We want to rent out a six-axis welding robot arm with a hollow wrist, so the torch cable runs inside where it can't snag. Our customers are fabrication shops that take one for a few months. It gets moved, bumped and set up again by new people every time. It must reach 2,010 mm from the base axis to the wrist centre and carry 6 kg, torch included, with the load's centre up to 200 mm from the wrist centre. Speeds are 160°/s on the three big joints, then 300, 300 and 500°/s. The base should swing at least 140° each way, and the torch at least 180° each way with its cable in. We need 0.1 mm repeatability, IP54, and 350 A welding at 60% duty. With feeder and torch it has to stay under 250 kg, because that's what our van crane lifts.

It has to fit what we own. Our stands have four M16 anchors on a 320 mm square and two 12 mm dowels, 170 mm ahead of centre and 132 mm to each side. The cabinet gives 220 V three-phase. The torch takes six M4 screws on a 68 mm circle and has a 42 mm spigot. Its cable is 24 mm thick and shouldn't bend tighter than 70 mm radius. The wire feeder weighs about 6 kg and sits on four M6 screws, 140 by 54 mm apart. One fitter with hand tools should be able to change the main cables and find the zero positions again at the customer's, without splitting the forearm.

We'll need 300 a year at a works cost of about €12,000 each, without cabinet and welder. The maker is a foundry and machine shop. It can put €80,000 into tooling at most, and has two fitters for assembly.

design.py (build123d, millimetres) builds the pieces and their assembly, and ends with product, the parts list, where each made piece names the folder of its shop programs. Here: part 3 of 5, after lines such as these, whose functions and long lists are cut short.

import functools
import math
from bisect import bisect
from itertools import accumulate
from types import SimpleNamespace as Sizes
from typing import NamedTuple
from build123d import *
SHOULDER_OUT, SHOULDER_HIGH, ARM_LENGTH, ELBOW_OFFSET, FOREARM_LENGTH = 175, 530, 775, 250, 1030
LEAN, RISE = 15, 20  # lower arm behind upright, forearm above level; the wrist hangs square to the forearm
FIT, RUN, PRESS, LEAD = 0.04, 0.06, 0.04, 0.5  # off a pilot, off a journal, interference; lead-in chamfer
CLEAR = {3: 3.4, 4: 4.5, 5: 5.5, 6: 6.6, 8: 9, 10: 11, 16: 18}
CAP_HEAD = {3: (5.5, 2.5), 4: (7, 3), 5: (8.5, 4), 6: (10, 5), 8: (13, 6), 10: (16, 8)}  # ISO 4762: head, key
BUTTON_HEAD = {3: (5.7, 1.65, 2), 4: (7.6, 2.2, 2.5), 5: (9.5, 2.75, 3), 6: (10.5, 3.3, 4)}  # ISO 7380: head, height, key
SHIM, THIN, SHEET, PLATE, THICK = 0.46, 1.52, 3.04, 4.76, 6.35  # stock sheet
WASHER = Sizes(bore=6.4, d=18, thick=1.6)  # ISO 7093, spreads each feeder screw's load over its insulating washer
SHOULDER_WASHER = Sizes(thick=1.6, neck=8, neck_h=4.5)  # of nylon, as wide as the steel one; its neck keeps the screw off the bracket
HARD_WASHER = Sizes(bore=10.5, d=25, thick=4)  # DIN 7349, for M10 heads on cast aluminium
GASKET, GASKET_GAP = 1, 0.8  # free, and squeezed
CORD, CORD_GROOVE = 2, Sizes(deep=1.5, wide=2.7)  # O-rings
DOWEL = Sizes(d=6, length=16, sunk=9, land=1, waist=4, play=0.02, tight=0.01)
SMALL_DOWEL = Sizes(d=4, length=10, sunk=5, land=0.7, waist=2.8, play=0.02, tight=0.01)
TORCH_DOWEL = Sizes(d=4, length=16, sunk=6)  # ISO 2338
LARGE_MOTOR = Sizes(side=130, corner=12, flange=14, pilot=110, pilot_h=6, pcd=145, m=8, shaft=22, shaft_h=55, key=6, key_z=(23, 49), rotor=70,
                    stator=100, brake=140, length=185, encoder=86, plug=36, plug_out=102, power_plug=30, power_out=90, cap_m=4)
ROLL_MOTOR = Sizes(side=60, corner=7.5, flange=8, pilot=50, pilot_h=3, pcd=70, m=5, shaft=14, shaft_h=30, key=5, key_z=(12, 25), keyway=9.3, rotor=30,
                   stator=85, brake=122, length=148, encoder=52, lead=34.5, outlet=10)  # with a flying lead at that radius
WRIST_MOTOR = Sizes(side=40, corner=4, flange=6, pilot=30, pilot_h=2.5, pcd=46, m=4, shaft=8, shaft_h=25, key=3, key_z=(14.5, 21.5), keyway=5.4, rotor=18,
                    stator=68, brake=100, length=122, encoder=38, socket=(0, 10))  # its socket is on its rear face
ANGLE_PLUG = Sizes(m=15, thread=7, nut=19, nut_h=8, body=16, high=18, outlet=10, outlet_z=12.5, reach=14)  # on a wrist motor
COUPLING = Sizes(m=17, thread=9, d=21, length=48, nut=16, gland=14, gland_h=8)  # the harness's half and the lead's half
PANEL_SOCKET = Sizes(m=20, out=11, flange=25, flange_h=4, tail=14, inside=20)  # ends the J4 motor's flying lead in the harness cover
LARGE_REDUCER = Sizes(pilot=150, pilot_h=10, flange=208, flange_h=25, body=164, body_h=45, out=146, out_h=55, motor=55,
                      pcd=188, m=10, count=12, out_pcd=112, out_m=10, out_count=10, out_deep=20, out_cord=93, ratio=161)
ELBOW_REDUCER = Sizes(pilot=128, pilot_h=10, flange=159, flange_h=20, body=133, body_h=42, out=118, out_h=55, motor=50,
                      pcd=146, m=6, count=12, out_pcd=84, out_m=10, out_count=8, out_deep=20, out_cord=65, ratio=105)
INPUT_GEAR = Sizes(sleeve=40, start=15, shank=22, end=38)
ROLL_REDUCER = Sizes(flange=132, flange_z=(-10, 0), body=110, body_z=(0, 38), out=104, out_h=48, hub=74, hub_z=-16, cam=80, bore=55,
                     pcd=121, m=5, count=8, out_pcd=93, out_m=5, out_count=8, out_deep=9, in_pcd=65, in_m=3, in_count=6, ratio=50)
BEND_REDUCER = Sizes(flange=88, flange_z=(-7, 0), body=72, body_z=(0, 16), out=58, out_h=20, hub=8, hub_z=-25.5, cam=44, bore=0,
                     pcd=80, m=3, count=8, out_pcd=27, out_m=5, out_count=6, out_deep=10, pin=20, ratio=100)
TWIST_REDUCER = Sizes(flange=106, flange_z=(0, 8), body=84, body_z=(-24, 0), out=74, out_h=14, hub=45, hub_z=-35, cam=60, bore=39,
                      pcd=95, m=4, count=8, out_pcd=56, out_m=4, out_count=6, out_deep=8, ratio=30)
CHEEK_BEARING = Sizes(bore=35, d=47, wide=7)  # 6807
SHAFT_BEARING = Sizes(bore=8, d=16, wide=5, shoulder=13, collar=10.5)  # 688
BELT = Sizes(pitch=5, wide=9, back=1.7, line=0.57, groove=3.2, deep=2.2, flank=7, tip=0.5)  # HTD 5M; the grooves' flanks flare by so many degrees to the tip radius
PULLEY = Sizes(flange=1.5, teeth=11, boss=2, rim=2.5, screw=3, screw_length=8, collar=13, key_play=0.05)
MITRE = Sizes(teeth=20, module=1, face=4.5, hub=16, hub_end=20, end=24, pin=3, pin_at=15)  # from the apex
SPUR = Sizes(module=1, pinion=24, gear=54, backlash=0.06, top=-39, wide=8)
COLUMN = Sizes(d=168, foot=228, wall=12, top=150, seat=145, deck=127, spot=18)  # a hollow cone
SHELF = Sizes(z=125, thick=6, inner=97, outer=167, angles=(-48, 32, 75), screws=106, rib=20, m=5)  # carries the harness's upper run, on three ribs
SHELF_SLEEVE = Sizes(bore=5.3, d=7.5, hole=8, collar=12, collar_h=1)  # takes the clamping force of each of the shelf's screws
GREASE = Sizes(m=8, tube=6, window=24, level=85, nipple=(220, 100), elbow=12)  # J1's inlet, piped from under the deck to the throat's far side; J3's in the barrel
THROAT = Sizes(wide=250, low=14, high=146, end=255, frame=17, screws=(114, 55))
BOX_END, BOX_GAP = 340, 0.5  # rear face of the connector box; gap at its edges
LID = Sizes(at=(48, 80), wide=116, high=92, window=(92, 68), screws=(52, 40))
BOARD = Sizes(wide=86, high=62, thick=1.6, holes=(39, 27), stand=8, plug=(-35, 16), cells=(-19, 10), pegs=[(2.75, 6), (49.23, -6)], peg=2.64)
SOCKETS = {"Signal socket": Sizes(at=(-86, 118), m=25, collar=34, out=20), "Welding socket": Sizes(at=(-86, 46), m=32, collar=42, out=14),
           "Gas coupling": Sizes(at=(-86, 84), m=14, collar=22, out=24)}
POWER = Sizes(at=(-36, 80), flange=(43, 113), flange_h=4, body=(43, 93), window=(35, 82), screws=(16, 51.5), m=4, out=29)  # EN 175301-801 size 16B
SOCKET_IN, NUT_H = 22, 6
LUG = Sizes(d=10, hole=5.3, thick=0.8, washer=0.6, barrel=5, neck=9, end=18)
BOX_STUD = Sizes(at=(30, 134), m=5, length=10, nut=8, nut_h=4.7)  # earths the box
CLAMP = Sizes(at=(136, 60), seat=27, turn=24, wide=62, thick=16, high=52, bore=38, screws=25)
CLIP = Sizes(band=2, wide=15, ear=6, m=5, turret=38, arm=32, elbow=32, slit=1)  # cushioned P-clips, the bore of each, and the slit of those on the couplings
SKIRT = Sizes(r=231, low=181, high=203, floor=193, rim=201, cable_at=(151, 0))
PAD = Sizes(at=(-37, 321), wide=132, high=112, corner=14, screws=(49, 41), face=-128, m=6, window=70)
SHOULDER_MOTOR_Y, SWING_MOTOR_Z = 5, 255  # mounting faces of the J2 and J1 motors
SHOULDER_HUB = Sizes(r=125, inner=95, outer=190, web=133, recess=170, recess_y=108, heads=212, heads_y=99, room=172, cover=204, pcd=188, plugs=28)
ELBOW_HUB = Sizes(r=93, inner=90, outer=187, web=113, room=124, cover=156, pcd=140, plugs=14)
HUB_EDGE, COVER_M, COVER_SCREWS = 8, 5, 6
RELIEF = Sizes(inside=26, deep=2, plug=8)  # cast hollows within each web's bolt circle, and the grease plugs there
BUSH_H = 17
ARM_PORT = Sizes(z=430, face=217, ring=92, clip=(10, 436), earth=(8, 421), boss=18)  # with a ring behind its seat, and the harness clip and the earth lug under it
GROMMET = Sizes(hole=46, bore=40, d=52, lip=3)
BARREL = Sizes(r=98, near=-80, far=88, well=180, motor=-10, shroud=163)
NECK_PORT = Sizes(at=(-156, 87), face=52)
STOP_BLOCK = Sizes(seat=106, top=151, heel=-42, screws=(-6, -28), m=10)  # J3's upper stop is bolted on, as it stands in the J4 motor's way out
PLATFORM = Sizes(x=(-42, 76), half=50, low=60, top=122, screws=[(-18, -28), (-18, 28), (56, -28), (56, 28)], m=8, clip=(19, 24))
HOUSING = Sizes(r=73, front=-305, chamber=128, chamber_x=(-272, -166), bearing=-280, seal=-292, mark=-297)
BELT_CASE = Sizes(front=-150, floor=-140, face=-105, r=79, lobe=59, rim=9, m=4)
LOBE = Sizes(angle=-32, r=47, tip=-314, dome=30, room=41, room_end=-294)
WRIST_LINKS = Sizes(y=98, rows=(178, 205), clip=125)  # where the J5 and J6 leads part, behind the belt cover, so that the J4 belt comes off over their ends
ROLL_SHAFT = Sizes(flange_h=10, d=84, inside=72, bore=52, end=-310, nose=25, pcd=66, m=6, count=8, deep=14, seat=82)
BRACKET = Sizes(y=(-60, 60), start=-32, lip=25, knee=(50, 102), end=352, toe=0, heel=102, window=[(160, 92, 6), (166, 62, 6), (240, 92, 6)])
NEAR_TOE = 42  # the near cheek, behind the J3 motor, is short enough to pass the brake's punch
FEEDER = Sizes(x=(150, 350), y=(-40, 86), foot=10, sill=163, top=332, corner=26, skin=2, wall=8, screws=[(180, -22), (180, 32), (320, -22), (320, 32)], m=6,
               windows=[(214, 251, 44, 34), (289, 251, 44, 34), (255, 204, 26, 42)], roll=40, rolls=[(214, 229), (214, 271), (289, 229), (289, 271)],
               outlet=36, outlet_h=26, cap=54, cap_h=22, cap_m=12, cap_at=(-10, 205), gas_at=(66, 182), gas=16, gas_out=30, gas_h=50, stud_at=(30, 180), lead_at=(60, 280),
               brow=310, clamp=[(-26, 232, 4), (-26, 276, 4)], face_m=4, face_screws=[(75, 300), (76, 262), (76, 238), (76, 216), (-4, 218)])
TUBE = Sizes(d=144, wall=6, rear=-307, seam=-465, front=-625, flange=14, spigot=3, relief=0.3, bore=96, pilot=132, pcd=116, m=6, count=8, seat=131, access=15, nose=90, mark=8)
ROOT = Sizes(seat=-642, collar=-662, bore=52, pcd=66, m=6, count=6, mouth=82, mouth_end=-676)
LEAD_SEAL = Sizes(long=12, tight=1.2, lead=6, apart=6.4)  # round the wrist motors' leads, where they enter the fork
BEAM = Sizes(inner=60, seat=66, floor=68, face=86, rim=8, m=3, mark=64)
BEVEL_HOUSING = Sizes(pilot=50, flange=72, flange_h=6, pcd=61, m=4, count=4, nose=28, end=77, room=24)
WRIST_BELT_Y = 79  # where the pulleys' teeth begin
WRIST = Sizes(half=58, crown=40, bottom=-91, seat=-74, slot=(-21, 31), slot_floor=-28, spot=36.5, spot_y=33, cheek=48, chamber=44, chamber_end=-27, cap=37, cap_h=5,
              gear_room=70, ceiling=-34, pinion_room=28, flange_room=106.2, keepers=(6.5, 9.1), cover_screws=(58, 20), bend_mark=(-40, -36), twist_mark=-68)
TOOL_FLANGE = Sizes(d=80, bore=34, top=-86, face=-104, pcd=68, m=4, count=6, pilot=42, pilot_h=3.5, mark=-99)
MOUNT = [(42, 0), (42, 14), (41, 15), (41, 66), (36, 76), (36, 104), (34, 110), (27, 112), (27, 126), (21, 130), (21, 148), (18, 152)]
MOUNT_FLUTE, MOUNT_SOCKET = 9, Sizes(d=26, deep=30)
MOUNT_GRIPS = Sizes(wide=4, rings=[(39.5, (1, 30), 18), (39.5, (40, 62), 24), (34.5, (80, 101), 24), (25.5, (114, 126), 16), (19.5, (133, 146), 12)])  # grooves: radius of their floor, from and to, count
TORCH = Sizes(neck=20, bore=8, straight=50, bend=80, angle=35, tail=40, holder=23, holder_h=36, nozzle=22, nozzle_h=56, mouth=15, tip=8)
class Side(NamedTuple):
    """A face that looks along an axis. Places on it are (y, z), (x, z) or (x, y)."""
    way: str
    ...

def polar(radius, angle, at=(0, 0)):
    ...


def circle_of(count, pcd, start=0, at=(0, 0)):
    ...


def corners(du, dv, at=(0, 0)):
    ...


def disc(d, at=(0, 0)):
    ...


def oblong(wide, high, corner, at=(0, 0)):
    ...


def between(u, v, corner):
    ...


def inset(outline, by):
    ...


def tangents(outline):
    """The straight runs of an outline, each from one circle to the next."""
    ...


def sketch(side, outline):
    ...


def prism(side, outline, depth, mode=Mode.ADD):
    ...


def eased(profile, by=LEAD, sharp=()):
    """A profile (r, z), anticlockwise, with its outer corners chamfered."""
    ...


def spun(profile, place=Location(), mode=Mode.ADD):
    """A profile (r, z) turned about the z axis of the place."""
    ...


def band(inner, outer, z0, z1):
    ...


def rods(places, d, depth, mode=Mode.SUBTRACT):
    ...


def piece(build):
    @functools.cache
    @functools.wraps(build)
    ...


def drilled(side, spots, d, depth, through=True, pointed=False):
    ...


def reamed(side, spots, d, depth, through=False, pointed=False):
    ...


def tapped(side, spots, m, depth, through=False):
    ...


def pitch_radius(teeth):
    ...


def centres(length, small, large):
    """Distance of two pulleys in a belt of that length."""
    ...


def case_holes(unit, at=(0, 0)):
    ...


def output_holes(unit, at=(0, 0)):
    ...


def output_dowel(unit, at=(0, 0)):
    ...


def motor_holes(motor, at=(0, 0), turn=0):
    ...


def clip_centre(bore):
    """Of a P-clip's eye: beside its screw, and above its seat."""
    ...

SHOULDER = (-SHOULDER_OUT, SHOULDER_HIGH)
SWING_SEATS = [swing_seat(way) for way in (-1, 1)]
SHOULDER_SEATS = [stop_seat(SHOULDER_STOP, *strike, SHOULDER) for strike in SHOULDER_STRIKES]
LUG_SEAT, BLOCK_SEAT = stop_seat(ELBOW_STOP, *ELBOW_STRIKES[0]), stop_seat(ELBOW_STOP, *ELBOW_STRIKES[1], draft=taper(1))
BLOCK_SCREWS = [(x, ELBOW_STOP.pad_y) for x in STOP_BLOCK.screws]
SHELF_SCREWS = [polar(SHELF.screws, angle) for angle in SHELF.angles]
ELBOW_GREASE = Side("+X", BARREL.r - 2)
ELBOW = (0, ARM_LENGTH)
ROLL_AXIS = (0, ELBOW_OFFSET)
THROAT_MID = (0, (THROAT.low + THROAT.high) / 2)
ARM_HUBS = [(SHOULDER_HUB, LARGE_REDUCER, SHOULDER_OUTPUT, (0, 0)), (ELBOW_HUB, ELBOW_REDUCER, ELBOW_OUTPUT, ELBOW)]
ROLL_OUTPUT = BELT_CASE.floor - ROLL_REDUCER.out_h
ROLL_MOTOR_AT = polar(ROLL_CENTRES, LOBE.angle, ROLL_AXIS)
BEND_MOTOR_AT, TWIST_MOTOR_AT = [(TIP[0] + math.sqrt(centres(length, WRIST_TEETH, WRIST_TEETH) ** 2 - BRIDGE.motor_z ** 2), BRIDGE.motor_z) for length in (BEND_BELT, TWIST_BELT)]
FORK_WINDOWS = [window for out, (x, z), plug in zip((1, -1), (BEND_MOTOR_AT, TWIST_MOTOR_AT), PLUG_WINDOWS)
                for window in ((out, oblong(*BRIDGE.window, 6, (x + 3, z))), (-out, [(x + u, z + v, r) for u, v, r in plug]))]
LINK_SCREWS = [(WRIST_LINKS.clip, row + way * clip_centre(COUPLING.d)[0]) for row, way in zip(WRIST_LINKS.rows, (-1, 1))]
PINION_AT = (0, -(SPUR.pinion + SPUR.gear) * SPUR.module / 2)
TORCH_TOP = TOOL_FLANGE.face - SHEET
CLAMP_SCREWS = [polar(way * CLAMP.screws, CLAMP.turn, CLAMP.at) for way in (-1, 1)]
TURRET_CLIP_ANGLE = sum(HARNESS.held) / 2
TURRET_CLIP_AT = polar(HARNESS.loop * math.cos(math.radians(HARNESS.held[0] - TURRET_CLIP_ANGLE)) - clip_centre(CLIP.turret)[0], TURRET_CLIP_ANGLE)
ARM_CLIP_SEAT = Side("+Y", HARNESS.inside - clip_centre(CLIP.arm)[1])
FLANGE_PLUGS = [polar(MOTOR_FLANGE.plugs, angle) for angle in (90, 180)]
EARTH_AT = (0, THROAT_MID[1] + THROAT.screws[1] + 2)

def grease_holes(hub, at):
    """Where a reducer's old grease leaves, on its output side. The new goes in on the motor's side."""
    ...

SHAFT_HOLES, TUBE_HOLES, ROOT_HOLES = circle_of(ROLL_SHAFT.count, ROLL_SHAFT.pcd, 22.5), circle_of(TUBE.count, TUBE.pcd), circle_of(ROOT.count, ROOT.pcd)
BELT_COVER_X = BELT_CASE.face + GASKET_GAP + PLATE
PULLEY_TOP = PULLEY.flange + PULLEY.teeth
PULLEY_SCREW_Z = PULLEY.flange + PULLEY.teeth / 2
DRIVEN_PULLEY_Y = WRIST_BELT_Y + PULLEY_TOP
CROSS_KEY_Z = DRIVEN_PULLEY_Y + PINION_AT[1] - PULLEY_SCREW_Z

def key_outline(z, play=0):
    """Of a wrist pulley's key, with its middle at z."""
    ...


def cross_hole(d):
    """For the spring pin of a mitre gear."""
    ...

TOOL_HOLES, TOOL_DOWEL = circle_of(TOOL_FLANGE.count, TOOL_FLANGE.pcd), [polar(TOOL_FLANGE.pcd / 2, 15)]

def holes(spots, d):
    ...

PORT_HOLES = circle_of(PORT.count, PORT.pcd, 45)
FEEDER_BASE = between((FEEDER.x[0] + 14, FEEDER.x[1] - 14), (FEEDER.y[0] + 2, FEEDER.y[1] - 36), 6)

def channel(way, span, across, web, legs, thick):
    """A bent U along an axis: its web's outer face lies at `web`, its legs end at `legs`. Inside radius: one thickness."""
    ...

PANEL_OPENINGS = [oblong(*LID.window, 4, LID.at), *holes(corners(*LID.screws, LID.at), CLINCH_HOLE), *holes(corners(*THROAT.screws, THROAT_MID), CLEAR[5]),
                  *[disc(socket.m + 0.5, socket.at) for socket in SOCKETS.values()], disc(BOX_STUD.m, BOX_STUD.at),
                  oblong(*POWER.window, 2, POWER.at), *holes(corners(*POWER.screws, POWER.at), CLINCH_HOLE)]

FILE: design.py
@piece
def make_connector_box():
    """A tray, open toward the base."""
    half, lip, zone = THROAT.wide / 2, THROAT.end + BOX_GAP, 2 * THIN
    with BuildPart() as box:
        channel("+Z", (THROAT.low + zone, THROAT.high - zone), (-half, half), BOX_END, lip, THIN)
        channel("+Y", (zone - half, half - zone), (THROAT.low, THROAT.high), BOX_END, lip, THIN)
        for z in (THROAT.low + THIN, THROAT.high):
            prism(Side("+Z", z), between((lip, BOX_END - zone - 1), (-half, half), 0), THIN)
        for y in (THIN - half, half):
            prism(Side("+Y", y), between((lip, BOX_END - zone - 1), (THROAT.low + THIN + BOX_GAP, THROAT.high - THIN - BOX_GAP), 0), THIN)
        for opening in PANEL_OPENINGS:
            prism(Side("+X", BOX_END), opening, THIN, Mode.SUBTRACT)
    return box.part


BRACKET_TOP = PLATFORM.top + PLATE
BRACKET_LIP = BRACKET_TOP - BRACKET.lip
# The cheeks run on beside the platform as low lips, and drop at 45 degrees behind the barrel.
BRACKET_CHEEK = [(x, z, 0) for x, z in ((BRACKET.start, BRACKET_TOP + 1), (BRACKET.start, BRACKET_LIP), (BRACKET.knee[0], BRACKET_LIP), (BRACKET.knee[1], BRACKET_LIP + BRACKET.knee[0] - BRACKET.knee[1]),
                                        (BRACKET.knee[1], BRACKET.toe), (BRACKET.knee[1] + 18, BRACKET.toe), (BRACKET.end, BRACKET.heel), (BRACKET.end, BRACKET_TOP + 1))]
BRACKET_HOLES = [*holes(PLATFORM.screws, CLEAR[PLATFORM.m]), disc(CLEAR[CLIP.m], PLATFORM.clip), *holes(FEEDER.screws, CLEAR[FEEDER.m] + 2)]


@piece
def make_feeder_bracket():
    far, wide = Side("+Y", BRACKET.y[1] + 1), BRACKET.y[1] - BRACKET.y[0] + 2
    with BuildPart() as bracket:
        channel("+X", (BRACKET.start, BRACKET.end), BRACKET.y, BRACKET_TOP, BRACKET.toe, PLATE)
        prism(far, BRACKET_CHEEK, wide, Mode.INTERSECT)
        prism(far, BRACKET.window, wide, Mode.SUBTRACT)
        prism(Side("+Y", 0), between((BRACKET.start, BRACKET.end), (BRACKET.toe, NEAR_TOE), 0), wide, Mode.SUBTRACT)
        for hole in BRACKET_HOLES:
            prism(Side("+Z", BRACKET_TOP), hole, PLATE, Mode.SUBTRACT)
    return bracket.part


# ================================================================ bought: motors
def cord_groove(d, z):
    spun(band(d - 2 * CORD_GROOVE.deep, d + 2, z - CORD_GROOVE.wide / 2, z + CORD_GROOVE.wide / 2), mode=Mode.SUBTRACT)


MOTORS = {"large": LARGE_MOTOR, "roll": ROLL_MOTOR, "wrist": WRIST_MOTOR}


def plug(z, d, start, out):
    spun(eased(band(0, d, start, out), d / 8), Side("+X", 0).place(0, z))


def screw_room(m, top, deep):
    """Down a motor's corners, for the heads of its screws and their driver."""
    rods(Side("+Z", top).places(motor_holes(m)), CAP_HEAD[m.m][0] + 1, deep)


@piece
def make_stator(size):
    m = MOTORS[size]
    with BuildPart() as stator:
        if m is LARGE_MOTOR:
            prism(Side("+Z", 0), [(*polar(m.side * 0.49, 22.5 + 45 * k), 5) for k in range(8)], m.stator)
        else:
            prism(Side("+Z", 0), oblong(m.side - 1, m.side - 1, 2 * m.corner), m.stator)
            screw_room(m, 0, m.stator)
        prism(Side("+Z", 0), oblong(m.side, m.side, m.corner), m.flange)
        drilled(Side("+Z", 0), motor_holes(m), CLEAR[m.m], m.flange)
        spun(eased(band(0, m.pilot - FIT, -1, m.pilot_h), 0.3))
        if m is LARGE_MOTOR:
            cord_groove(m.pilot, m.pilot_h / 2)
        rods([Side("+Z", -m.flange).place()], m.rotor + 1, m.stator - m.flange - 6)
        rods([Side("+Z", m.pilot_h).place()], m.shaft + RUN, m.stator + m.pilot_h)
    return stator.part


def key_top(m):
    return (m.shaft + m.key - 1) / 2


@piece
def make_rotor(size):
    m = MOTORS[size]
    r, drum, disc_z = (m.shaft - 0.02) / 2, m.rotor / 2, -(m.stator + m.brake) / 2
    with BuildPart() as rotor:
        spun([(0, -m.brake - 8), (r, -m.brake - 8), (r, disc_z - 2), (drum, disc_z - 2), (drum, disc_z + 2), (r, disc_z + 2), (r, 6.1 - m.stator), (drum, 6.1 - m.stator),
              (drum, -m.flange - 0.1), (r, -m.flange - 0.1), (r, m.shaft_h - LEAD), (r - LEAD, m.shaft_h), (0, m.shaft_h)])
        prism(Side("+X", key_top(m)), [(0, z, (m.key - 0.02) / 2) for z in m.key_z], m.key)
        if m is LARGE_MOTOR:
            tapped(Side("+Z", m.shaft_h), [(0, 0)], 6, 15)
    return rotor.part


@piece
def make_brake(size):
    m = MOTORS[size]
    middle = -(m.stator + m.brake) / 2
    with BuildPart() as brake:
        prism(Side("+Z", -m.stator), oblong(m.side, m.side, m.corner + 2), m.brake - m.stator)
        screw_room(m, -m.stator, m.brake - m.stator)
        if m is LARGE_MOTOR:
            plug(middle, m.power_plug, m.side / 2 - 2, m.power_out)
        rods([Side("+Z", middle + 2.3).place()], m.rotor + 1, 4.6)
        rods([Side("+Z", -m.stator).place()], m.shaft + RUN, m.brake - m.stator)
    return brake.part


def cap_flutes(m):
    """Four flutes down the encoder's cap, with the heads of its screws at their foot."""
    head, foot = CAP_HEAD[m.cap_m][0], Side("-Z", -m.brake - m.cap_m - 2)
    spots = circle_of(4, m.encoder - head, 45)
    for u, v in spots:
        prism(Side("-Z", -m.length), [(u, v, head / 2 + 1.5), (2 * u, 2 * v, head / 2 + 1.5)], m.length + foot.at, Mode.SUBTRACT)
    rods(foot.sunk(-m.cap_m).places(spots), head - 0.2, m.cap_m, Mode.ADD)


@piece
def make_encoder(size):
    m = MOTORS[size]
    with BuildPart() as encoder:
        spun(eased(band(0, m.encoder, -m.length, -m.brake), m.encoder / 30))
        if m is LARGE_MOTOR:
            plug(-(m.brake + m.length) / 2, m.plug, m.encoder / 2 - 6, m.plug_out)
            cap_flutes(m)
        elif m is ROLL_MOTOR:
            prism(Side("+Z", -m.brake - 3), [(m.encoder / 2 - 6, 0, m.outlet / 2), (m.lead, 0, m.outlet / 2)], m.length - m.brake - 6)
        else:
            spun(eased(band(0, ANGLE_PLUG.m, -2, ANGLE_PLUG.thread)), Side("-Z", -m.length).place(*m.socket))
        rods([Side("+Z", -m.brake).place()], m.shaft + 1, 9)
    return encoder.part


# ================================================================ bought: reducers
CYCLOIDS = {"large": LARGE_REDUCER, "elbow": ELBOW_REDUCER}
WAVES = {"roll": ROLL_REDUCER, "bend": BEND_REDUCER, "twist": TWIST_REDUCER}


def carrier_rim(u, play):
    """Where the carrier runs in the case, with the main bearing's collar."""
    r = u.pilot / 2 - 12 + play
    return [(r, -u.pilot_h), (r, 10 - play), (r + 5, 10 - play), (r + 5, 30 + play), (r, 30 + play), (r, u.body_h + 0.5 - 10 * play)]


@piece
def make_cycloid_case(size):
    u = CYCLOIDS[size]
    with BuildPart() as case:
        spun(eased([((u.pilot - FIT) / 2, -u.pilot_h), ((u.pilot - FIT) / 2, 0), (u.flange / 2, 0), (u.flange / 2, u.flange_h), (u.body / 2, u.flange_h), (u.body / 2, u.body_h), *carrier_rim(u, 0.05)[::-1]]))
        cord_groove(u.pilot, -u.pilot_h / 2)
        drilled(Side("+Z", u.flange_h), case_holes(u), CLEAR[u.m], u.flange_h)
    return case.part


@piece
def make_cycloid_output(size):
    u = CYCLOIDS[size]
    shaft_end, r = LARGE_MOTOR.shaft_h - u.motor, (u.out - FIT) / 2
    with BuildPart() as output:
        spun(eased([(INPUT_GEAR.sleeve / 2 + 0.5, -u.pilot_h), *carrier_rim(u, 0), (r, u.body_h + 0.5), (r, u.out_h), ((INPUT_GEAR.shank + RUN) / 2, u.out_h),
                    ((INPUT_GEAR.shank + RUN) / 2, shaft_end + 6.2), (INPUT_GEAR.sleeve / 2 + 0.5, shaft_end + 6.2)]))
        spun(band(u.out_cord - CORD_GROOVE.wide, u.out_cord + CORD_GROOVE.wide, u.out_h - CORD_GROOVE.deep, u.out_h), mode=Mode.SUBTRACT)
        tapped(Side("+Z", u.out_h), output_holes(u), u.out_m, u.out_deep)
        reamed(Side("+Z", u.out_h), output_dowel(u), DOWEL.d, DOWEL.length - DOWEL.sunk + 0.5)
    return output.part


@piece
def make_input_gear(size):
    """z = 0 is the motor's face."""
    m, g = LARGE_MOTOR, INPUT_GEAR
    with BuildPart() as gear:
        spun(eased([(m.shaft / 2, g.start), (g.sleeve / 2, g.start), (g.sleeve / 2, m.shaft_h + 6), (g.shank / 2, m.shaft_h + 6), (g.shank / 2, m.shaft_h + g.end),
                    (CLEAR[6] / 2, m.shaft_h + g.end), (CLEAR[6] / 2, m.shaft_h), (m.shaft / 2, m.shaft_h)]))
        prism(Side("+Z", m.shaft_h), between((0, m.shaft / 2 + m.key / 2), (-m.key / 2, m.key / 2), 0), m.shaft_h - g.start, Mode.SUBTRACT)
    return gear.part


def wave_rim(u, play):
    """Where the output runs in the case, with the crossed roller bearing's collar."""
    r, top = u.out / 2 - 4 + play, max(u.body_z[1], u.flange_z[1])
    return [(r, top - 14 - play), (r, top - 9 - play), (r + 2, top - 9 - play), (r + 2, top - 3 + play), (r, top - 3 + play), (r, top + 0.5 - 10 * play)]


@piece
def make_wave_case(size):
    u = WAVES[size]
    flange, body, rim = u.flange / 2, (u.body - FIT) / 2, wave_rim(u, 0.05)
    low, top = min(u.body_z[0], u.flange_z[0]), rim[-1][1]
    outside = [(flange, low), (flange, 0), (body, 0), (body, top)] if u.flange_z[0] < 0 else [(body, low), (body, 0), (flange, 0), (flange, top)]
    hub, cam = (u.hub + (4 if size == "twist" else 0) + RUN) / 2, u.cam / 2 + 0.5
    with BuildPart() as case:
        spun(eased([(hub, low), *outside, *rim[::-1], (cam, rim[0][1]), (cam, low + 3), (hub, low + 3)], 0.3))
        if size == "twist":
            cord_groove(u.flange, u.flange_z[1] / 2)
        drilled(Side("+Z", u.flange_z[1]), case_holes(u), CLEAR[u.m], u.flange_z[1] - u.flange_z[0])
    return case.part


@piece
def make_wave_output(size):
    u = WAVES[size]
    rim, r = wave_rim(u, 0), (u.out - FIT) / 2
    spigot = [(r, u.out_h), ((u.cam - FIT) / 2, u.out_h), ((u.cam - FIT) / 2, u.out_h + 2.5), (u.bore / 2, u.out_h + 2.5)] if size == "roll" else [(r, u.out_h), (u.bore / 2, u.out_h)]
    with BuildPart() as output:
        spun(eased([(u.bore / 2, rim[0][1]), *rim, (r, rim[-1][1]), *spigot], 0.3))
        tapped(Side("+Z", u.out_h), output_holes(u), u.out_m, u.out_deep)
        pin = DOWEL if size == "bend" else SMALL_DOWEL
        reamed(Side("+Z", u.out_h), output_dowel(u), pin.d, pin.length - pin.sunk + 0.5)
    return output.part


@piece
def make_wave_generator(size):
    u = WAVES[size]
    low, top = min(u.body_z[0], u.flange_z[0]) + 3.1, wave_rim(u, 0)[0][1] - 0.1
    hub = {"roll": [((u.hub - FIT) / 2, u.hub_z), ((u.hub - FIT) / 2, low)], "bend": [((u.hub - 0.02) / 2, u.hub_z), ((u.hub - 0.02) / 2, low)],
           "twist": [((u.hub + PRESS) / 2, u.hub_z), ((u.hub + PRESS) / 2, u.hub_z + SPUR.wide), (u.hub / 2 + 2, u.hub_z + SPUR.wide), (u.hub / 2 + 2, low)]}[size]
    with BuildPart() as generator:
        spun(eased([(u.bore / 2, u.hub_z), *hub, (u.cam / 2, low), (u.cam / 2, top), (u.bore / 2, top)], 0.3))
        if size == "roll":
            tapped(Side("-Z", u.hub_z), circle_of(u.in_count, u.in_pcd), u.in_m, 9)
        if size == "bend":
            prism(Side("+X", key_top(WRIST_MOTOR)), key_outline(u.hub_z + PULLEY_SCREW_Z, 0.02), WRIST_MOTOR.key)
    return generator.part


# ================================================================ bought: belts, gears, bearings, seals
@piece
def make_belt(length, driver, driven):
    """The driver's axis is z, the driven pulley lies along +x."""
    pulleys = [(0, 0, pitch_radius(driver) - BELT.line), (centres(length, driver, driven), 0, pitch_radius(driven) - BELT.line)]
    side, edges, runs = Side("+Z", BELT.wide), [], tangents(pulleys)
    for (start, end, out), (after, _, _), (u, v, r), way in zip(runs, runs[::-1], pulleys[::-1], (1, -1)):
        a, b, inward = side.point(*start), side.point(*end), -Vector(*polar(1, out))
        along, last = (b - a).normalized(), a
        for k in range(3, int((b - a).length / BELT.pitch) - 2):
            tooth, half = a + along * k * BELT.pitch, along * (BELT.groove / 2 - 0.05)
            edges += [Edge.make_line(last, tooth - half), Edge.make_three_point_arc(tooth - half, tooth + inward * (BELT.deep - 0.2), tooth + half)]
            last = tooth + half
        edges += [Edge.make_line(last, b), Edge.make_three_point_arc(b, side.point(u + way * r, v), side.point(*after))]
    with BuildPart() as belt:
        extrude(Face(sketch(side, inset(pulleys, -BELT.back)).outer_wire(), [Wire(edges)]), BELT.wide, dir=(0, 0, -1))
    return belt.part


@piece
def make_mitre_gear():
    """z = 0 is the apex of the pitch cone."""
    pitch, m = MITRE.teeth * MITRE.module / 2, MITRE.module
    flank = [(pitch - 1.6 * m, -0.85 * m), (pitch, -0.68 * m), (pitch + 1.45 * m, -0.22 * m)]
    tooth = flank + [(r, -w) for r, w in flank[::-1]]
    heel = [Vector(r, w, pitch).rotate(Axis.Z, 360 * k / MITRE.teeth) for k in range(MITRE.teeth) for r, w in tooth]
    toe = pitch - MITRE.face * math.sqrt(0.5)
    with BuildPart() as gear:
        add(Solid.make_loft([Wire.make_polygon([p * f for p in heel]) for f in (0.55, 1.15)], ruled=True))
        spun([(0, toe + 1), (toe - 1, toe + 1), (toe + 1, toe - 1), (pitch + 2, pitch - 2), (pitch - 1.4, pitch + 1.4), (0, pitch + 1.4)], mode=Mode.INTERSECT)
        spun([(0, pitch), (MITRE.hub / 2, pitch), (MITRE.hub / 2, MITRE.hub_end), (SHAFT_BEARING.collar / 2, MITRE.hub_end), (SHAFT_BEARING.collar / 2, MITRE.end), (0, MITRE.end)])
        rods([Side("+Z", MITRE.end).place()], SHAFT_BEARING.bore, MITRE.end)
        cross_hole(MITRE.hub)
    return gear.part


@piece
def make_key():
    """In the cross shaft's frame."""
    with BuildPart() as key:
        prism(Side("+X", key_top(WRIST_MOTOR)), key_outline(CROSS_KEY_Z, 0.02), WRIST_MOTOR.key)
    return key.part


@piece
def make_ring(bore, d, wide, outer):
    """One ring of a sealed ball bearing, with the raceway."""
    middle, ball, edge = (bore + d) / 4, (d - bore) / 8, 0.3
    race = [(middle - ball / 2, 0), (middle - ball / 2, wide / 2 - ball), (middle - ball, wide / 2), (middle - ball / 2, wide / 2 + ball), (middle - ball / 2, wide)]
    with BuildPart() as ring:
        if outer:
            spun([(middle + ball, 0.2), (middle + ball, 0), (d / 2 - edge, 0), (d / 2, edge), (d / 2, wide - edge), (d / 2 - edge, wide), (middle + ball, wide), (middle + ball, wide - 0.2), *[(r + 0.02, min(max(z, 0.2), wide - 0.2)) for r, z in race[::-1]]])
        else:
            spun([(bore / 2, edge), (bore / 2 + edge, 0), *race, (bore / 2 + edge, wide), (bore / 2, wide - edge)])
    return ring.part


def bearing_rings(b):
    return make_ring(b.bore, b.d, b.wide, True), make_ring(b.bore, b.d, b.wide, False)


@piece
def make_lip_seal(bore, d, wide):
    """Open toward the grease at z = 0."""
    section = [(0.8, 0), (1, 0), (1, 1), (0.1, 1), (0.1, 0.4), (-0.03, 0.25), (0.1, 0.1), (0.3, 0.1), (0.3, 0.8), (0.8, 0.8)]
    with BuildPart() as seal:
        spun([((bore + (d - bore) * across) / 2, wide * along) for across, along in section])
    return seal.part


@piece
def make_sealing_cap():
    with BuildPart() as cap:
        spun([(0, 0), (WRIST.cap / 2, 0), (WRIST.cap / 2, WRIST.cap_h), (WRIST.cap / 2 - 2, WRIST.cap_h), (WRIST.cap / 2 - 2, 1.5), (0, 1.5)])
    return cap.part


def on_pilot(pilot):
    """The mean diameter of an O-ring in a pilot's groove."""
    return pilot - 2 * CORD_GROOVE.deep + CORD


@piece
def make_o_ring(mean):
    with BuildPart() as ring:
        Torus(mean / 2, CORD / 2)
    return ring.part


@piece
def make_grommet():
    g = GROMMET
    with BuildPart() as grommet:
        spun(eased([(g.bore / 2, -g.lip), (g.d / 2 - 1, -g.lip), (g.d / 2 - 1, 0), (g.hole / 2, 0), (g.hole / 2, SHEET), (g.d / 2, SHEET), (g.d / 2, SHEET + g.lip), (g.bore / 2, SHEET + g.lip)], 0.8))
    return grommet.part


@piece
def make_cable_bush():
    g = GROMMET
    with BuildPart() as bush:
        spun(eased([(g.bore / 2, -BUSH_H), (g.hole / 2, -BUSH_H), (g.hole / 2, 0), (g.d / 2, 0), (g.d / 2, g.lip), (g.bore / 2, g.lip)], 0.8))
    return bush.part


@piece
def make_lead_seal():
    with BuildPart() as seal:
        spun(eased(band(0, TUBE.access + LEAD_SEAL.tight, -LEAD_SEAL.long, 0), 0.8))
        rods(Side("+Z", 0).places(circle_of(2, LEAD_SEAL.apart)), LEAD_SEAL.lead, LEAD_SEAL.long)
    return seal.part


# ================================================================ bought: fasteners and electrical fittings
def hexagon(across, z, deep, mode=Mode.ADD):
    prism(Side("+Z", z), [(*polar(across / math.sqrt(3), 60 * k), 0) for k in range(6)], deep, mode)


@piece
def make_screw(name):
    """ISO 4762 cap screws, ISO 7380 button heads and ISO 4026 set screws."""
    kind, size = name.split(" M")
    m, length = map(int, size.split("x"))
    shank = [(0, -length), (m * 0.4, -length), (m / 2, m / 10 - length), (m / 2, 0)]
    with BuildPart() as screw:
        if kind == "Cap screw":
            (head, key), high = CAP_HEAD[m], m
            spun([*shank, (head / 2, 0), (head / 2, 0.9 * m), (head / 2 - m / 10, m), (0, m)])
        elif kind == "Button screw":
            head, high, key = BUTTON_HEAD[m]
            spun([*shank, (head / 2, 0), (head / 2, 0.15 * high), (0.45 * head, 0.45 * high), (0.35 * head, 0.8 * high), (0.62 * key, high), (0, high)])
        else:
            high, key = 0, m / 2
            spun([*shank, (0, 0)])
        hexagon(key, high, m / 2.2, Mode.SUBTRACT)
    return screw.part


@piece
def make_round(*profile):
    with BuildPart() as part:
        spun(list(profile))
    return part.part


def dowel(size):
    return make_round(*eased(band(0, size.d, 0, size.length), 0.4))


def diamond_pin(size):
    """Its round shank stands on z = 0; the lands of its head face +y and -y."""
    r, head, land = (size.d + size.tight) / 2, (size.d - size.play) / 2, size.land / 2
    relief = [(land, r), (size.waist / 2, 0), (land, -r), (size.d, -r), (size.d, r)]
    with BuildPart() as pin:
        spun(eased([(0, 0), (r, 0), (r, size.sunk), (head, size.sunk), (head, size.length), (0, size.length)], 0.4, sharp=[(r, size.sunk)]))
        for way in (-1, 1):
            prism(Side("+Z", size.length), [(way * u, way * v, 0) for u, v in relief], size.length - size.sunk, Mode.SUBTRACT)
    return pin.part


PILLAR_H, PILLAR_STUD = BOX_END - THIN - THROAT.end - SHEET, 11


@piece
def make_pillar():
    with BuildPart() as pillar:
        hexagon(8, PILLAR_H, PILLAR_H)
        rods([Location()], 5, PILLAR_STUD, Mode.ADD)
        tapped(Side("+Z", PILLAR_H), [(0, 0)], 5, 11)
    return pillar.part


@piece
def make_socket(name):
    """z = 0 is the panel's outer face."""
    s = SOCKETS[name]
    mouth, way = s.collar / 2 - 7, 2.5 if name == "Gas coupling" else 0
    with BuildPart() as socket:
        spun(eased([(way, -SOCKET_IN), (s.m / 2, -SOCKET_IN), (s.m / 2, 0), (s.collar / 2, 0), (s.collar / 2, 4), (mouth + 3, 4), (mouth + 3, s.out), (mouth, s.out), (mouth, 2), (way, 2)]))
        prism(Side("+Z", s.out), between((mouth - 1.5, mouth + 1), (-1, 1), 0), s.out - 1)  # key
    return socket.part


@piece
def make_angle_plug():
    """z = 0 is the motor's rear face; the lead leaves toward +x."""
    p = ANGLE_PLUG
    with BuildPart() as body:
        spun(eased([(p.m / 2, 1), (p.nut / 2, 1), (p.nut / 2, 1 + p.nut_h), (p.body / 2, 1 + p.nut_h), (p.body / 2, p.high), (0, p.high), (0, p.thread), (p.m / 2, p.thread)]))
        plug(p.outlet_z, p.outlet, 0, p.reach)
    return body.part


@piece
def make_coupling(male):
    """Half of an inline pair; z = 0 is where the two meet."""
    c = COUPLING
    r, neck = c.d / 2, c.length - c.gland_h
    nose = [(0, -c.thread), (c.m / 2, -c.thread), (c.m / 2, 0), (r, 0)] if male else [(0, c.thread + 1), (c.m / 2, c.thread + 1), (c.m / 2, 0), (r, 0)]
    with BuildPart() as half:
        spun(eased([*nose, (r, neck), (c.gland / 2, neck), (c.gland / 2, c.length), (0, c.length)]))
        spun(band(c.d - 1, c.d + 1, c.nut, c.nut + 1), mode=Mode.SUBTRACT)
    return half.part


@piece
def make_panel_socket():
    """Fitted from behind; z = 0 is the panel's inner face."""
    s, c = PANEL_SOCKET, COUPLING
    with BuildPart() as socket:
        spun(eased([(0, -s.inside), (s.tail / 2, -s.inside), (s.tail / 2, -s.flange_h), (s.flange / 2, -s.flange_h), (s.flange / 2, 0), (s.m / 2, 0), (s.m / 2, s.out),
                    (c.m / 2, s.out), (c.m / 2, s.out + c.thread), (0, s.out + c.thread)]))
    return socket.part


@piece
def make_power_socket():
    """A bulkhead housing with its insert; z = 0 is the panel's outer face."""
    p = POWER
    with BuildPart() as socket:
        prism(Side("+Z", p.flange_h), oblong(*p.flange, 4), p.flange_h)
        prism(Side("+Z", p.out), oblong(*p.body, 6), p.out)
        prism(Side("+Z", 0), oblong(p.window[0] - 1, p.window[1] - 1, 2), SOCKET_IN)
        prism(Side("+Z", p.out), oblong(*p.window, 2), p.out - 10, Mode.SUBTRACT)
        prism(Side("+Z", p.out), between((p.window[0] / 2 - 2, p.window[0] / 2 + 1), (10, 14), 0), p.out - 9)  # key
        rods(Side("+Z", p.flange_h).places(corners(*p.screws)), CLEAR[p.m], p.flange_h)
    return socket.part


FITTING_THREAD, FITTING_H, NIPPLE_TAIL = 8, 16, 22


@piece
def make_grease_fitting(nipple):
    """The tube goes into the fitting's head, or onto the nipple's tail (DIN 71412). z = 0 bears on the casting."""
    r, tube, way = GREASE.m / 2, GREASE.tube / 2, 1.5
    head = [(3, 5), (2.4, 9), (3.25, 11), (3.25, 12.5), (2, 14), (way, 14)] if nipple else [(5.5, 5), (5.5, FITTING_H), (way, FITTING_H)]
    tail = [(way, -NIPPLE_TAIL), (tube, -NIPPLE_TAIL), (tube, -FITTING_THREAD)] if nipple else [(way, -FITTING_THREAD)]
    with BuildPart() as fitting:
        hexagon(12, 5, 5)
        spun([*tail, (r, -FITTING_THREAD), (r, 5), *head])
        rods([Side("+Z", 5).place()], 2 * way, 5)
    return fitting.part


@piece
def make_nut(m, across, high):
    with BuildPart() as nut:
        hexagon(across, high, high)
        rods([Side("+Z", high).place()], m, high)
    return nut.part


@piece
def make_earth_lug():
    with BuildPart() as lug:
        prism(Side("+Z", LUG.thick), [(0, 0, LUG.d / 2), (0, -LUG.end + 2, 2)], LUG.thick)
        rods([Side("-Y", -LUG.end).place(0, LUG.barrel / 2 + 0.2)], LUG.barrel, LUG.end - LUG.neck, Mode.ADD)
        rods([Side("+Z", LUG.thick).place()], LUG.hole, LUG.thick)
    return lug.part


@piece
def make_shelf_sleeve():
    s, top = SHELF_SLEEVE, SHELF.thick + SHELF_SLEEVE.collar_h
    with BuildPart() as sleeve:
        spun(eased([(s.bore / 2, 0), (s.d / 2, 0), (s.d / 2, SHELF.thick), (s.collar / 2, SHELF.thick), (s.collar / 2, top), (s.bore / 2, top)], 0.2))
    return sleeve.part


@piece
def make_insulating_washer():
    """z = 0 lies on the bracket; the neck points to -z."""
    s, bore, rim = SHOULDER_WASHER, WASHER.bore / 2, WASHER.d / 2
    with BuildPart() as washer:
        spun([(bore, -s.neck_h), (s.neck / 2, -s.neck_h), (s.neck / 2, 0), (rim, 0), (rim, s.thick), (bore, s.thick)])
    return washer.part


@piece
def make_harness_clamp():
    with BuildPart() as clamp:
        prism(Side("+Z", CLAMP.high), oblong(CLAMP.wide, CLAMP.thick, 3), CLAMP.high)
        rods([Side("+Y", CLAMP.thick / 2).place(0, CLAMP.high / 2)], CLAMP.bore, CLAMP.thick)
        rods(Side("+Z", CLAMP.high).places([(way * CLAMP.screws, 0) for way in (-1, 1)]), CLEAR[5], CLAMP.high)
    return clamp.part


@piece
def make_clip(bore, slit=0):
    """Its screw stands on the z axis, and its eye lies toward +x. Round a rigid body its two ears stay a slit apart, so that the screw draws the band tight."""
    eye, side, ears = clip_centre(bore), Side("+Y", CLIP.wide / 2), Side("+Z", CLIP.band + slit)
    with BuildPart() as clip:
        prism(side, disc(bore + 2 * CLIP.band, eye), CLIP.wide)
        prism(ears, between((-CLIP.ear, eye[0] - 1), (-CLIP.ear, CLIP.ear), 2), ears.at)
        prism(side, disc(bore, eye), CLIP.wide, Mode.SUBTRACT)
        if slit:
            low, end = CLIP.band / 2, eye[0] - CLIP.band
            prism(side, between((-CLIP.ear, end), (low, low + slit), 0), CLIP.wide, Mode.SUBTRACT)
            prism(side, between((end - slit, end), (low, eye[1]), 0), CLIP.wide, Mode.SUBTRACT)
        rods([ears.place()], CLEAR[CLIP.m], ears.at)
    return clip.part


# ================================================================ bought: wire feeder, in the elbow's frame
FEEDER_SEAT, FEEDER_SCREW = BRACKET_TOP + FEEDER.foot, f"Button screw M{FEEDER.face_m}x8"
FEEDER_SECTION = [(FEEDER.y[0] + 2, FEEDER.sill + 2, 2), (FEEDER.y[1] - 2, FEEDER.sill + 2, 2), (FEEDER.y[1] - FEEDER.corner, FEEDER.top - FEEDER.corner, FEEDER.corner),
                  (FEEDER.y[0] + FEEDER.corner, FEEDER.top - FEEDER.corner, FEEDER.corner)]


@piece
def make_feeder_connections():
    """The brass block behind the front wall: outlet for the conduit, stud for the welding cable, and the gas valve."""
    f, front = FEEDER, Side("-X", FEEDER.x[0] + 2)
    r, valve = f.outlet / 2, f.gas / 2
    with BuildPart() as block:
        prism(front.sunk(3), [(*f.stud_at, 10), (*f.gas_at, 10), (*ROLL_AXIS, 10)], 3)
        spun(eased([(0, -4), (6, -4), (6, 0), (r + 4, 0), (r + 4, 6), (r, 6), (r, f.outlet_h), (0, f.outlet_h)], 1), front.place(*ROLL_AXIS))
        spun(eased([(0, -4), (9, -4), (9, 8), (5, 8), (5, 18), (0, 18)]), front.place(*f.stud_at))
        rods([front.sunk(-f.gas_out).place(*f.gas_at)], f.gas - 2, f.gas_out + 4, Mode.ADD)
        spun(eased([(0, -16), (valve, -16), (valve, 14), (valve - 3, 14), (valve - 3, 22), (valve, 22), (valve, f.gas_h - 16), (0, f.gas_h - 16)], 1), Pos(front.at - f.gas_out, *f.gas_at))
        prism(front.sunk(-8), f.clamp, 8)
        prism(front.sunk(-4), [(f.clamp[0][0], ELBOW_OFFSET, 3), (*ROLL_AXIS, 3)], 4)
        rods([front.sunk(-f.outlet_h).place(*ROLL_AXIS)], 4, f.outlet_h + 6)
    return block.part


@piece
def make_feeder_frame():
    f = FEEDER
    inside = [(u, v, max(r - f.skin, 0)) for u, v, r in FEEDER_SECTION]
    with BuildPart() as frame:
        prism(Side("+X", f.x[1] - 2), inside, f.x[1] - f.x[0] - 4)
        prism(Side("+Y", f.wall), between((f.x[0] + 12, f.x[1] - 12), (f.sill + 10, f.top), 4), 60, Mode.SUBTRACT)
        prism(Side("+Z", f.sill + 2), FEEDER_BASE, f.sill + 2 - FEEDER_SEAT)
        prism(Side("+X", f.x[0] + 2), between((22, 66), (206, 262), 6), 8)
        rods([Side("+X", f.x[0] + 2).place(*f.lead_at)], 16, 12, Mode.ADD)
        rods([Side("+X", f.x[1]).place(*ROLL_AXIS)], 4, f.x[1] - f.x[0])
        add([make_feeder_connections(), make_feed_rolls(), make_feeder_cover()], mode=Mode.SUBTRACT)
        tapped(Side("+X", f.x[1] - 2), [f.cap_at], f.cap_m, 10, through=True)
        tapped(Side("-Z", FEEDER_SEAT), f.screws, f.m, 16)
        tapped(Side("-X", f.x[0] + 2), f.face_screws, f.face_m, 10)
    return frame.part


@piece
def make_feed_rolls():
    """Four rolls on their drive plate, each with its gear behind the frame's wall."""
    r = FEEDER.roll / 2
    with BuildPart() as rolls:
        prism(Side("+Y", FEEDER.wall), between((FEEDER.x[0] + 30, FEEDER.x[1] - 30), (ELBOW_OFFSET - 45, ELBOW_OFFSET + 45), 6), 2)
        for place in Side("-Y", FEEDER.wall - 2).places(FEEDER.rolls):
            spun(eased([(0, -14), (r, -14), (r, -8), (7, -8), (7, 0), (r, 0), (r, 14), (7, 14), (7, 28), (0, 28)], 1), place)
    return rolls.part


@piece
def make_feeder_cover():
    f = FEEDER
    with BuildPart() as cover:
        prism(Side("+X", f.x[1]), FEEDER_SECTION, f.x[1] - f.x[0])
        prism(Side("+X", f.x[1]), [(u, v - 9 * (r == 2), max(r - f.skin, 0)) for u, v, r in FEEDER_SECTION], f.x[1] - f.x[0], Mode.SUBTRACT)
        with BuildPart(mode=Mode.PRIVATE) as brow:
            prism(Side("-X", f.x[0]), FEEDER_SECTION, f.skin)
            split(bisect_by=Plane.XY.offset(f.brow))
        add(brow.part)
        for x, z, wide, high in f.windows:
            prism(Side("-Y", f.y[0]), oblong(wide, high, 2, (x, z)), f.skin + 1, Mode.SUBTRACT)
        for side in (Side("-Y", f.y[0] + 1), Side("+Y", f.y[1] - 1)):  # hinge pins and catches
            rods(side.places([(f.x[0] + 20, f.sill + 6), (f.x[1] - 20, f.sill + 6)]), 4, f.skin + 2, Mode.ADD)
    return cover.part


# ================================================================ bought: torch, along +z from the insulator
MOUNT_END = MOUNT[-1][1]
NECK_END = Pos(TORCH.bend, 0, MOUNT_END + TORCH.straight) * Rot(0, TORCH.angle, 0) * Pos(-TORCH.bend, 0, TORCH.tail)

@piece
def make_torch_mount():
    with BuildPart() as mount:
        pilot, end = (TOOL_FLANGE.pilot - FIT) / 2, LEAD - SHEET - TOOL_FLANGE.pilot_h
        spun([(MOUNT_SOCKET.d / 2, end), (pilot - LEAD, end), (pilot, end + LEAD), (pilot, 0), *MOUNT, (TORCH.bore / 2, MOUNT_END), (TORCH.bore / 2, MOUNT_SOCKET.deep), (MOUNT_SOCKET.d / 2, MOUNT_SOCKET.deep)])
        for u, v in TOOL_HOLES:
            prism(Side("+Z", MOUNT_END), [(u, v, MOUNT_FLUTE / 2), (2 * u, 2 * v, MOUNT_FLUTE / 2)], MOUNT_END - MOUNT[1][1], Mode.SUBTRACT)
        half = MOUNT_GRIPS.wide / 2
        for floor, (start, end), count in MOUNT_GRIPS.rings:
            with BuildPart(mode=Mode.PRIVATE) as groove:
                prism(Side("-X", floor), [(0, start + half, half), (0, end - half, half)], MOUNT_GRIPS.wide)
            with PolarLocations(0, count, 180 / count):
                add(groove.part, mode=Mode.SUBTRACT)
        drilled(Side("-Z", 0), TOOL_HOLES, CLEAR[TOOL_FLANGE.m], MOUNT[1][1])
        drilled(Side("-Z", 0), TOOL_DOWEL, TORCH_DOWEL.d + FIT, TORCH_DOWEL.length - TORCH_DOWEL.sunk - 2)
    return mount.part


@piece
def make_nozzle_holder():
    """With the gas diffuser: a chamber, and six holes round the contact tip."""
    t, step = TORCH, TORCH.holder_h - 6
    with BuildPart() as holder:
        spun(eased([(t.bore / 2, 0), (t.holder / 2, 0), (t.holder / 2, step), (t.holder / 2 - 1, step), (t.holder / 2 - 1, t.holder_h), (t.tip / 2 - 1, t.holder_h),
                    (t.tip / 2 - 1, step), (t.bore, step), (t.bore, step - 6), (t.bore / 2, step - 6)]))
        drilled(Side("+Z", t.holder_h), circle_of(6, t.tip + 5), 2.5, t.holder_h - step)
    return holder.part


@piece
def make_torch_neck():
    with BuildPart() as neck_tube:
        with BuildLine(Plane.XZ) as path:
            straight = Line((0, MOUNT_END), (0, MOUNT_END + TORCH.straight))
            curve = JernArc(straight @ 1, straight % 1, TORCH.bend, -TORCH.angle)
            PolarLine(curve @ 1, TORCH.tail, direction=curve % 1)
        with BuildSketch(Plane.XY.offset(MOUNT_END)):
            Circle(TORCH.neck / 2)
            Circle(TORCH.bore / 2, mode=Mode.SUBTRACT)
        sweep(path=path.line)
    return neck_tube.part


# ================================================================ where everything sits
ARM_FRAME = Pos(-SHOULDER_OUT, 0, SHOULDER_HIGH) * Rot(0, LEAN, 0)
ELBOW_FRAME = Pos((ARM_FRAME * Pos(0, 0, ARM_LENGTH)).position) * Rot(0, RISE, 0)
FOREARM_FRAME = ELBOW_FRAME * Pos(0, 0, ELBOW_OFFSET)
WRIST_FRAME = FOREARM_FRAME * Pos(-FOREARM_LENGTH, 0, 0)
FLOOR, FLIP = Location(), Rot(180, 0, 0)


def along(place, z):
    return place * Pos(0, 0, z)


def around(place, z, spots):
    return [place * Pos(u, v, z) for u, v in spots]


def backward(places):
    return [place * FLIP for place in places]


def laid(frame, side, spots):
    return [frame * place for place in side.places(spots)]


# J1 to J3: each motor's face, and the same place on the link that the reducer's output is bolted to
J1_DRIVE = Side("-Z", SWING_MOTOR_Z).place()
J2_DRIVE, J2_LINK = Side("+Y", SHOULDER_MOTOR_Y).place(*SHOULDER), ARM_FRAME * Side("+Y", SHOULDER_MOTOR_Y).place()
J3_DRIVE, J3_LINK = ELBOW_FRAME * Side("+Y", BARREL.motor).place(), ARM_FRAME * Side("+Y", BARREL.motor).place(*ELBOW)
LARGE_DRIVES = [J1_DRIVE, J2_DRIVE, J3_DRIVE]
MOTOR_FLANGES = [J1_DRIVE * Rot(0, 0, -90), J2_DRIVE]  # J1's grease plugs face the well's near side and its open rear
J1_CASE, J2_CASE, J2_OUT = (along(place, LARGE_REDUCER.motor) for place in (J1_DRIVE, J2_DRIVE, J2_LINK))
J3_CASE, J3_OUT = (along(place, ELBOW_REDUCER.motor) for place in (J3_DRIVE, J3_LINK))
# J4
J4_CASE = ELBOW_FRAME * Side("-X", BELT_CASE.floor).place(*ROLL_AXIS)
J4_PLATE = ELBOW_FRAME * Side("+X", BELT_CASE.floor).place(*ROLL_MOTOR_AT, LOBE.angle)
J4_DRIVE = J4_PLATE * Rot(0, 0, 270)
J4_PULLEY = along(J4_CASE, ROLL_REDUCER.hub_z - PULLEY_TOP)
J4_MOTOR_PULLEY = along(J4_DRIVE, -ROLL_REDUCER.hub_z - PULLEY.flange)
J4_SHAFT, J4_BEARING, J4_SEAL = (along(J4_CASE, BELT_CASE.floor - x) for x in (ROLL_OUTPUT, HOUSING.bearing, HOUSING.seal))
BELT_COVER = ELBOW_FRAME * Side("+X", BELT_CASE.face + GASKET_GAP).place()
GUARD_PLACE = ELBOW_FRAME * Side("+X", BELT_COVER_X).place(*ROLL_AXIS)
HUB_PLACE, TUBE_PLACE = (FOREARM_FRAME * Side("-X", x).place() for x in (TUBE.rear, TUBE.seam))
FOREARM_SEATS = {"hub": around(HUB_PLACE, TUBE.flange, SHAFT_HOLES), "tube": around(TUBE_PLACE, TUBE.flange, TUBE_HOLES), "fork": laid(FOREARM_FRAME, Side("-X", ROOT.seat), ROOT_HOLES)}
# J5 and J6
J5_DRIVE, J6_DRIVE = FOREARM_FRAME * Side("+Y", BEAM.seat).place(*BEND_MOTOR_AT), FOREARM_FRAME * Side("-Y", -BEAM.seat).place(*TWIST_MOTOR_AT)
WRIST_DRIVES = [J5_DRIVE, J6_DRIVE]
WRIST_PLATES = [J5_DRIVE * Rot(0, 0, 180), J6_DRIVE]
J5_CASE, J6_CASE = WRIST_FRAME * Side("-Y", BEAM.seat).place(), WRIST_FRAME * Side("-Z", WRIST.seat).place()
BEVEL_PLACE = WRIST_FRAME * Side("-Y", -BEAM.seat).place()
CROSS_SHAFT = WRIST_FRAME * Side("-Y", PINION_AT[1]).place(turn=180 / MITRE.teeth)
PINION_SHAFT = WRIST_FRAME * Side("-Z", 0).place(*PINION_AT, 90)
WRIST_PULLEYS = [along(J5_DRIVE, WRIST_BELT_Y - PULLEY.flange - BEAM.seat), along(J5_CASE, BEAM.seat - DRIVEN_PULLEY_Y),
                 along(J6_DRIVE, WRIST_BELT_Y - PULLEY.flange - BEAM.seat), along(CROSS_SHAFT, DRIVEN_PULLEY_Y + PINION_AT[1]) * FLIP]
SHAFT_BEARINGS = [along(CROSS_SHAFT, MITRE.end), along(BEVEL_PLACE, BEVEL_HOUSING.end - BEAM.seat - SHAFT_BEARING.wide),
                  along(PINION_SHAFT, MITRE.end), along(PINION_SHAFT, MITRE.end + SHAFT_BEARING.wide)]
CHEEK_PLACE = WRIST_FRAME * Side("-Y", CHEEK_BEARING.wide - WRIST.half).place()
TOOL_PLACE, TORCH_PLACE = along(J6_CASE, TWIST_REDUCER.out_h), WRIST_FRAME * Side("-Z", TORCH_TOP).place()
NOZZLE_PLACE = along(TORCH_PLACE * NECK_END, TORCH.holder_h)
# covers and fittings
HUB_COVERS = [ARM_FRAME * Side("+Y", SHOULDER_HUB.outer).place(), ARM_FRAME * Side("+Y", ELBOW_HUB.outer).place(*ELBOW)]
ARM_PORT_PLACE, NECK_PORT_PLACE = ARM_FRAME * Side("+Y", ARM_PORT.face).place(0, ARM_PORT.z), ELBOW_FRAME * Side("+Y", NECK_PORT.face).place(*NECK_PORT.at)
PANEL, LID_PLACE = Side("+X", BOX_END), Side("+X", BOX_END).place(*LID.at)
BOARD_PLACE = along(LID_PLACE, THIN - BOARD.stand) * FLIP
BULKHEAD_PLACE, POWER_PLACE = Side("+X", THROAT.end).place(), PANEL.place(*POWER.at)
EARTH_PLACE = Side("+X", THROAT.end + SHEET).place(*EARTH_AT)
BOX_STUD_PLACE = Side("-X", BOX_END).place(*BOX_STUD.at, -90)
EARTH_SEATS = [EARTH_PLACE, along(BOX_STUD_PLACE, THIN), ARM_FRAME * ARM_CLIP_SEAT.place(*ARM_PORT.earth, 180)]
BUFFERS = [seat.place() for seat in SWING_SEATS + SHOULDER_SEATS] + [ELBOW_FRAME * seat.place() for seat in (LUG_SEAT, BLOCK_SEAT)]
FITTING_PLACE, LEAD_SEAL_PLACE = Side("-Z", COLUMN.deck).place(), FOREARM_FRAME * Side("+X", TUBE.front).place(0, TUBE.pcd / 2)
MITRE_PINS = [shaft * Side("+X", -MITRE.hub / 2).place(0, MITRE.pin_at) for shaft in (CROSS_SHAFT, PINION_SHAFT)]
OUTPUT_SEATS = [laid(ARM_FRAME, Side("+Y", hub.web), output_holes(unit, at)) for hub, unit, _, at in ARM_HUBS]
TURRET_CLIP, ARM_CLIP = Side("-Z", SKIRT.low).place(*TURRET_CLIP_AT, -TURRET_CLIP_ANGLE), ARM_FRAME * ARM_CLIP_SEAT.place(*ARM_PORT.clip, 180)
ELBOW_CLIP = ELBOW_FRAME * Side("+Z", BRACKET_TOP).place(*PLATFORM.clip, -90)
LINK_CLIPS = [ELBOW_FRAME * Side("+X", BELT_COVER_X).place(*spot, turn) for spot, turn in zip(LINK_SCREWS, (90, -90))]
LINK_X = BELT_COVER_X + clip_centre(COUPLING.d)[1]
COUPLINGS = [along(NECK_PORT_PLACE, PANEL_SOCKET.out), *laid(ELBOW_FRAME, Side("+Y", WRIST_LINKS.y), [(LINK_X, row) for row in WRIST_LINKS.rows])]  # J4 to J6
CLAMP_PLACE = Side("+Z", CLAMP.seat).place(*CLAMP.at, CLAMP.turn)
SIDE_COVER_Y = BEAM.face + GASKET_GAP


def belt_place(drive, toward, z):
    """A belt's place: on the motor's axis, its +x toward the driven pulley."""
    aim = (drive.inverse() * toward).position
    return along(drive, z) * Rot(0, 0, math.degrees(math.atan2(aim.Y, aim.X)))


def plug_place(drive, side, spot):
    """On a wrist motor's socket, its outlet toward that spot of the beam."""
    seat = drive * Side("-Z", -WRIST_MOTOR.length).place(*WRIST_MOTOR.socket)
    return belt_place(seat, FOREARM_FRAME * side.place(*spot), 0)


WRIST_PLUGS = [plug_place(drive, Side("+Y", 0), outline[1][:2]) for drive, (_, outline) in zip(WRIST_DRIVES, FORK_WINDOWS[1::2])]


def set_screw(place, motor):
    return place * Side("+X", key_top(motor) + PULLEY.screw_length).place(0, PULLEY_SCREW_Z)


L, E = LARGE_REDUCER, ELBOW_REDUCER
FEEDER_BOLTS = laid(ELBOW_FRAME, Side("-Z", PLATFORM.top), FEEDER.screws)
# Each set of screws: its size, the body that carries it, and where its heads bear.
# Cap screws are class 12.9. Those of the drives, the links and the feeder, and all set screws, go in with threadlocker, the grease plugs with sealant
SCREWS = {
    "J1 case": ("Cap screw M10x55", "turret", around(J1_CASE, L.flange_h, case_holes(L))),
    "J2 case": ("Cap screw M10x55", "turret", around(J2_CASE, L.flange_h, case_holes(L))),
    "J1 output": ("Cap screw M10x35", "base", laid(FLOOR, Side("-Z", COLUMN.deck), output_holes(L))),
    **{f"J{k} output": ("Cap screw M10x40", "lower arm", [along(place, HARD_WASHER.thick) for place in seats]) for k, seats in zip((2, 3), OUTPUT_SEATS)},
    **{f"J{k} motor": ("Cap screw M8x30", body, backward(around(drive, -LARGE_MOTOR.flange, motor_holes(LARGE_MOTOR)))) for k, body, drive in zip((1, 2, 3), ("turret", "turret", "elbow"), LARGE_DRIVES)},
    **{f"J{k} input": ("Cap screw M6x50", f"J{k} rotor", [along(drive, LARGE_MOTOR.shaft_h + INPUT_GEAR.end)]) for k, drive in zip((1, 2, 3), LARGE_DRIVES)},
    "grease plugs": ("Cap screw M8x10", "lower arm", [ARM_FRAME * Side("+Y", hub.web - RELIEF.deep).place(*spot) for hub, _, _, at in ARM_HUBS for spot in grease_holes(hub, at)]),
    **{f"J{k} plugs": ("Button screw M6x10", "turret", laid(drive, Side("-Z", 0), FLANGE_PLUGS)) for k, drive in enumerate(MOTOR_FLANGES, 1)},
    "J3 plug": ("Cap screw M8x10", "elbow", laid(ELBOW_FRAME, ELBOW_GREASE, [(GREASE.elbow, 0)])),
    "stop block": ("Cap screw M10x60", "elbow", laid(ELBOW_FRAME, Side("+Z", STOP_BLOCK.top), BLOCK_SCREWS)),
    "shelf": ("Button screw M5x16", "base", laid(FLOOR, Side("+Z", SHELF.z + SHELF.thick + SHELF_SLEEVE.collar_h), SHELF_SCREWS)),
    "turret clip": ("Button screw M5x10", "turret", [along(TURRET_CLIP, CLIP.band)]),
    "arm clip": ("Button screw M5x10", "lower arm", [along(ARM_CLIP, CLIP.band)]),
    "elbow clip": ("Button screw M5x16", "elbow", [along(ELBOW_CLIP, CLIP.band)]),
    "coupling clips": ("Button screw M5x10", "elbow", [along(place, CLIP.band + CLIP.slit) for place in LINK_CLIPS]),
    "J3 case": ("Cap screw M6x30", "elbow", around(J3_CASE, E.flange_h, case_holes(E))),
    "turret plate": ("Button screw M6x16", "turret", laid(FLOOR, Side("-Y", PAD.face - PLATE), corners(*PAD.screws, PAD.at))),
    "clamp": ("Cap screw M5x60", "base", laid(FLOOR, Side("+Z", CLAMP.seat + CLAMP.high), CLAMP_SCREWS)),
    "earth": ("Button screw M5x12", "base", [along(EARTH_PLACE, LUG.washer + LUG.thick)]),
    "arm earth": ("Button screw M5x10", "lower arm", [along(EARTH_SEATS[2], LUG.washer + LUG.thick)]),
    "power socket": ("Button screw M4x10", "base", around(POWER_PLACE, POWER.flange_h, corners(*POWER.screws))),
    "box": ("Button screw M5x10", "base", laid(FLOOR, PANEL, corners(*THROAT.screws, THROAT_MID))),
    "lid": ("Button screw M4x8", "base", around(LID_PLACE, THIN, corners(*LID.screws))),
    "board": ("Button screw M3x8", "base", around(BOARD_PLACE, BOARD.thick, corners(*BOARD.holes))),
    "shoulder cover": ("Button screw M5x10", "lower arm", around(HUB_COVERS[0], SHEET, circle_of(COVER_SCREWS, SHOULDER_HUB.pcd))),
    "elbow cover": ("Button screw M5x10", "lower arm", around(HUB_COVERS[1], SHEET, circle_of(COVER_SCREWS, ELBOW_HUB.pcd))),
    "access cover": ("Button screw M4x10", "lower arm", around(ARM_PORT_PLACE, SHEET, PORT_HOLES)),
    "harness cover": ("Button screw M4x10", "elbow", around(NECK_PORT_PLACE, SHEET, PORT_HOLES)),
    "J4 case": ("Cap screw M5x20", "elbow", backward(around(J4_CASE, ROLL_REDUCER.flange_z[0], case_holes(ROLL_REDUCER)))),
    "J4 output": ("Cap screw M5x16", "forearm", around(J4_SHAFT, ROLL_SHAFT.flange_h, output_holes(ROLL_REDUCER))),
    "J4 pulley": ("Cap screw M3x20", "J4 input", backward(around(J4_PULLEY, 0, circle_of(ROLL_REDUCER.in_count, ROLL_REDUCER.in_pcd)))),
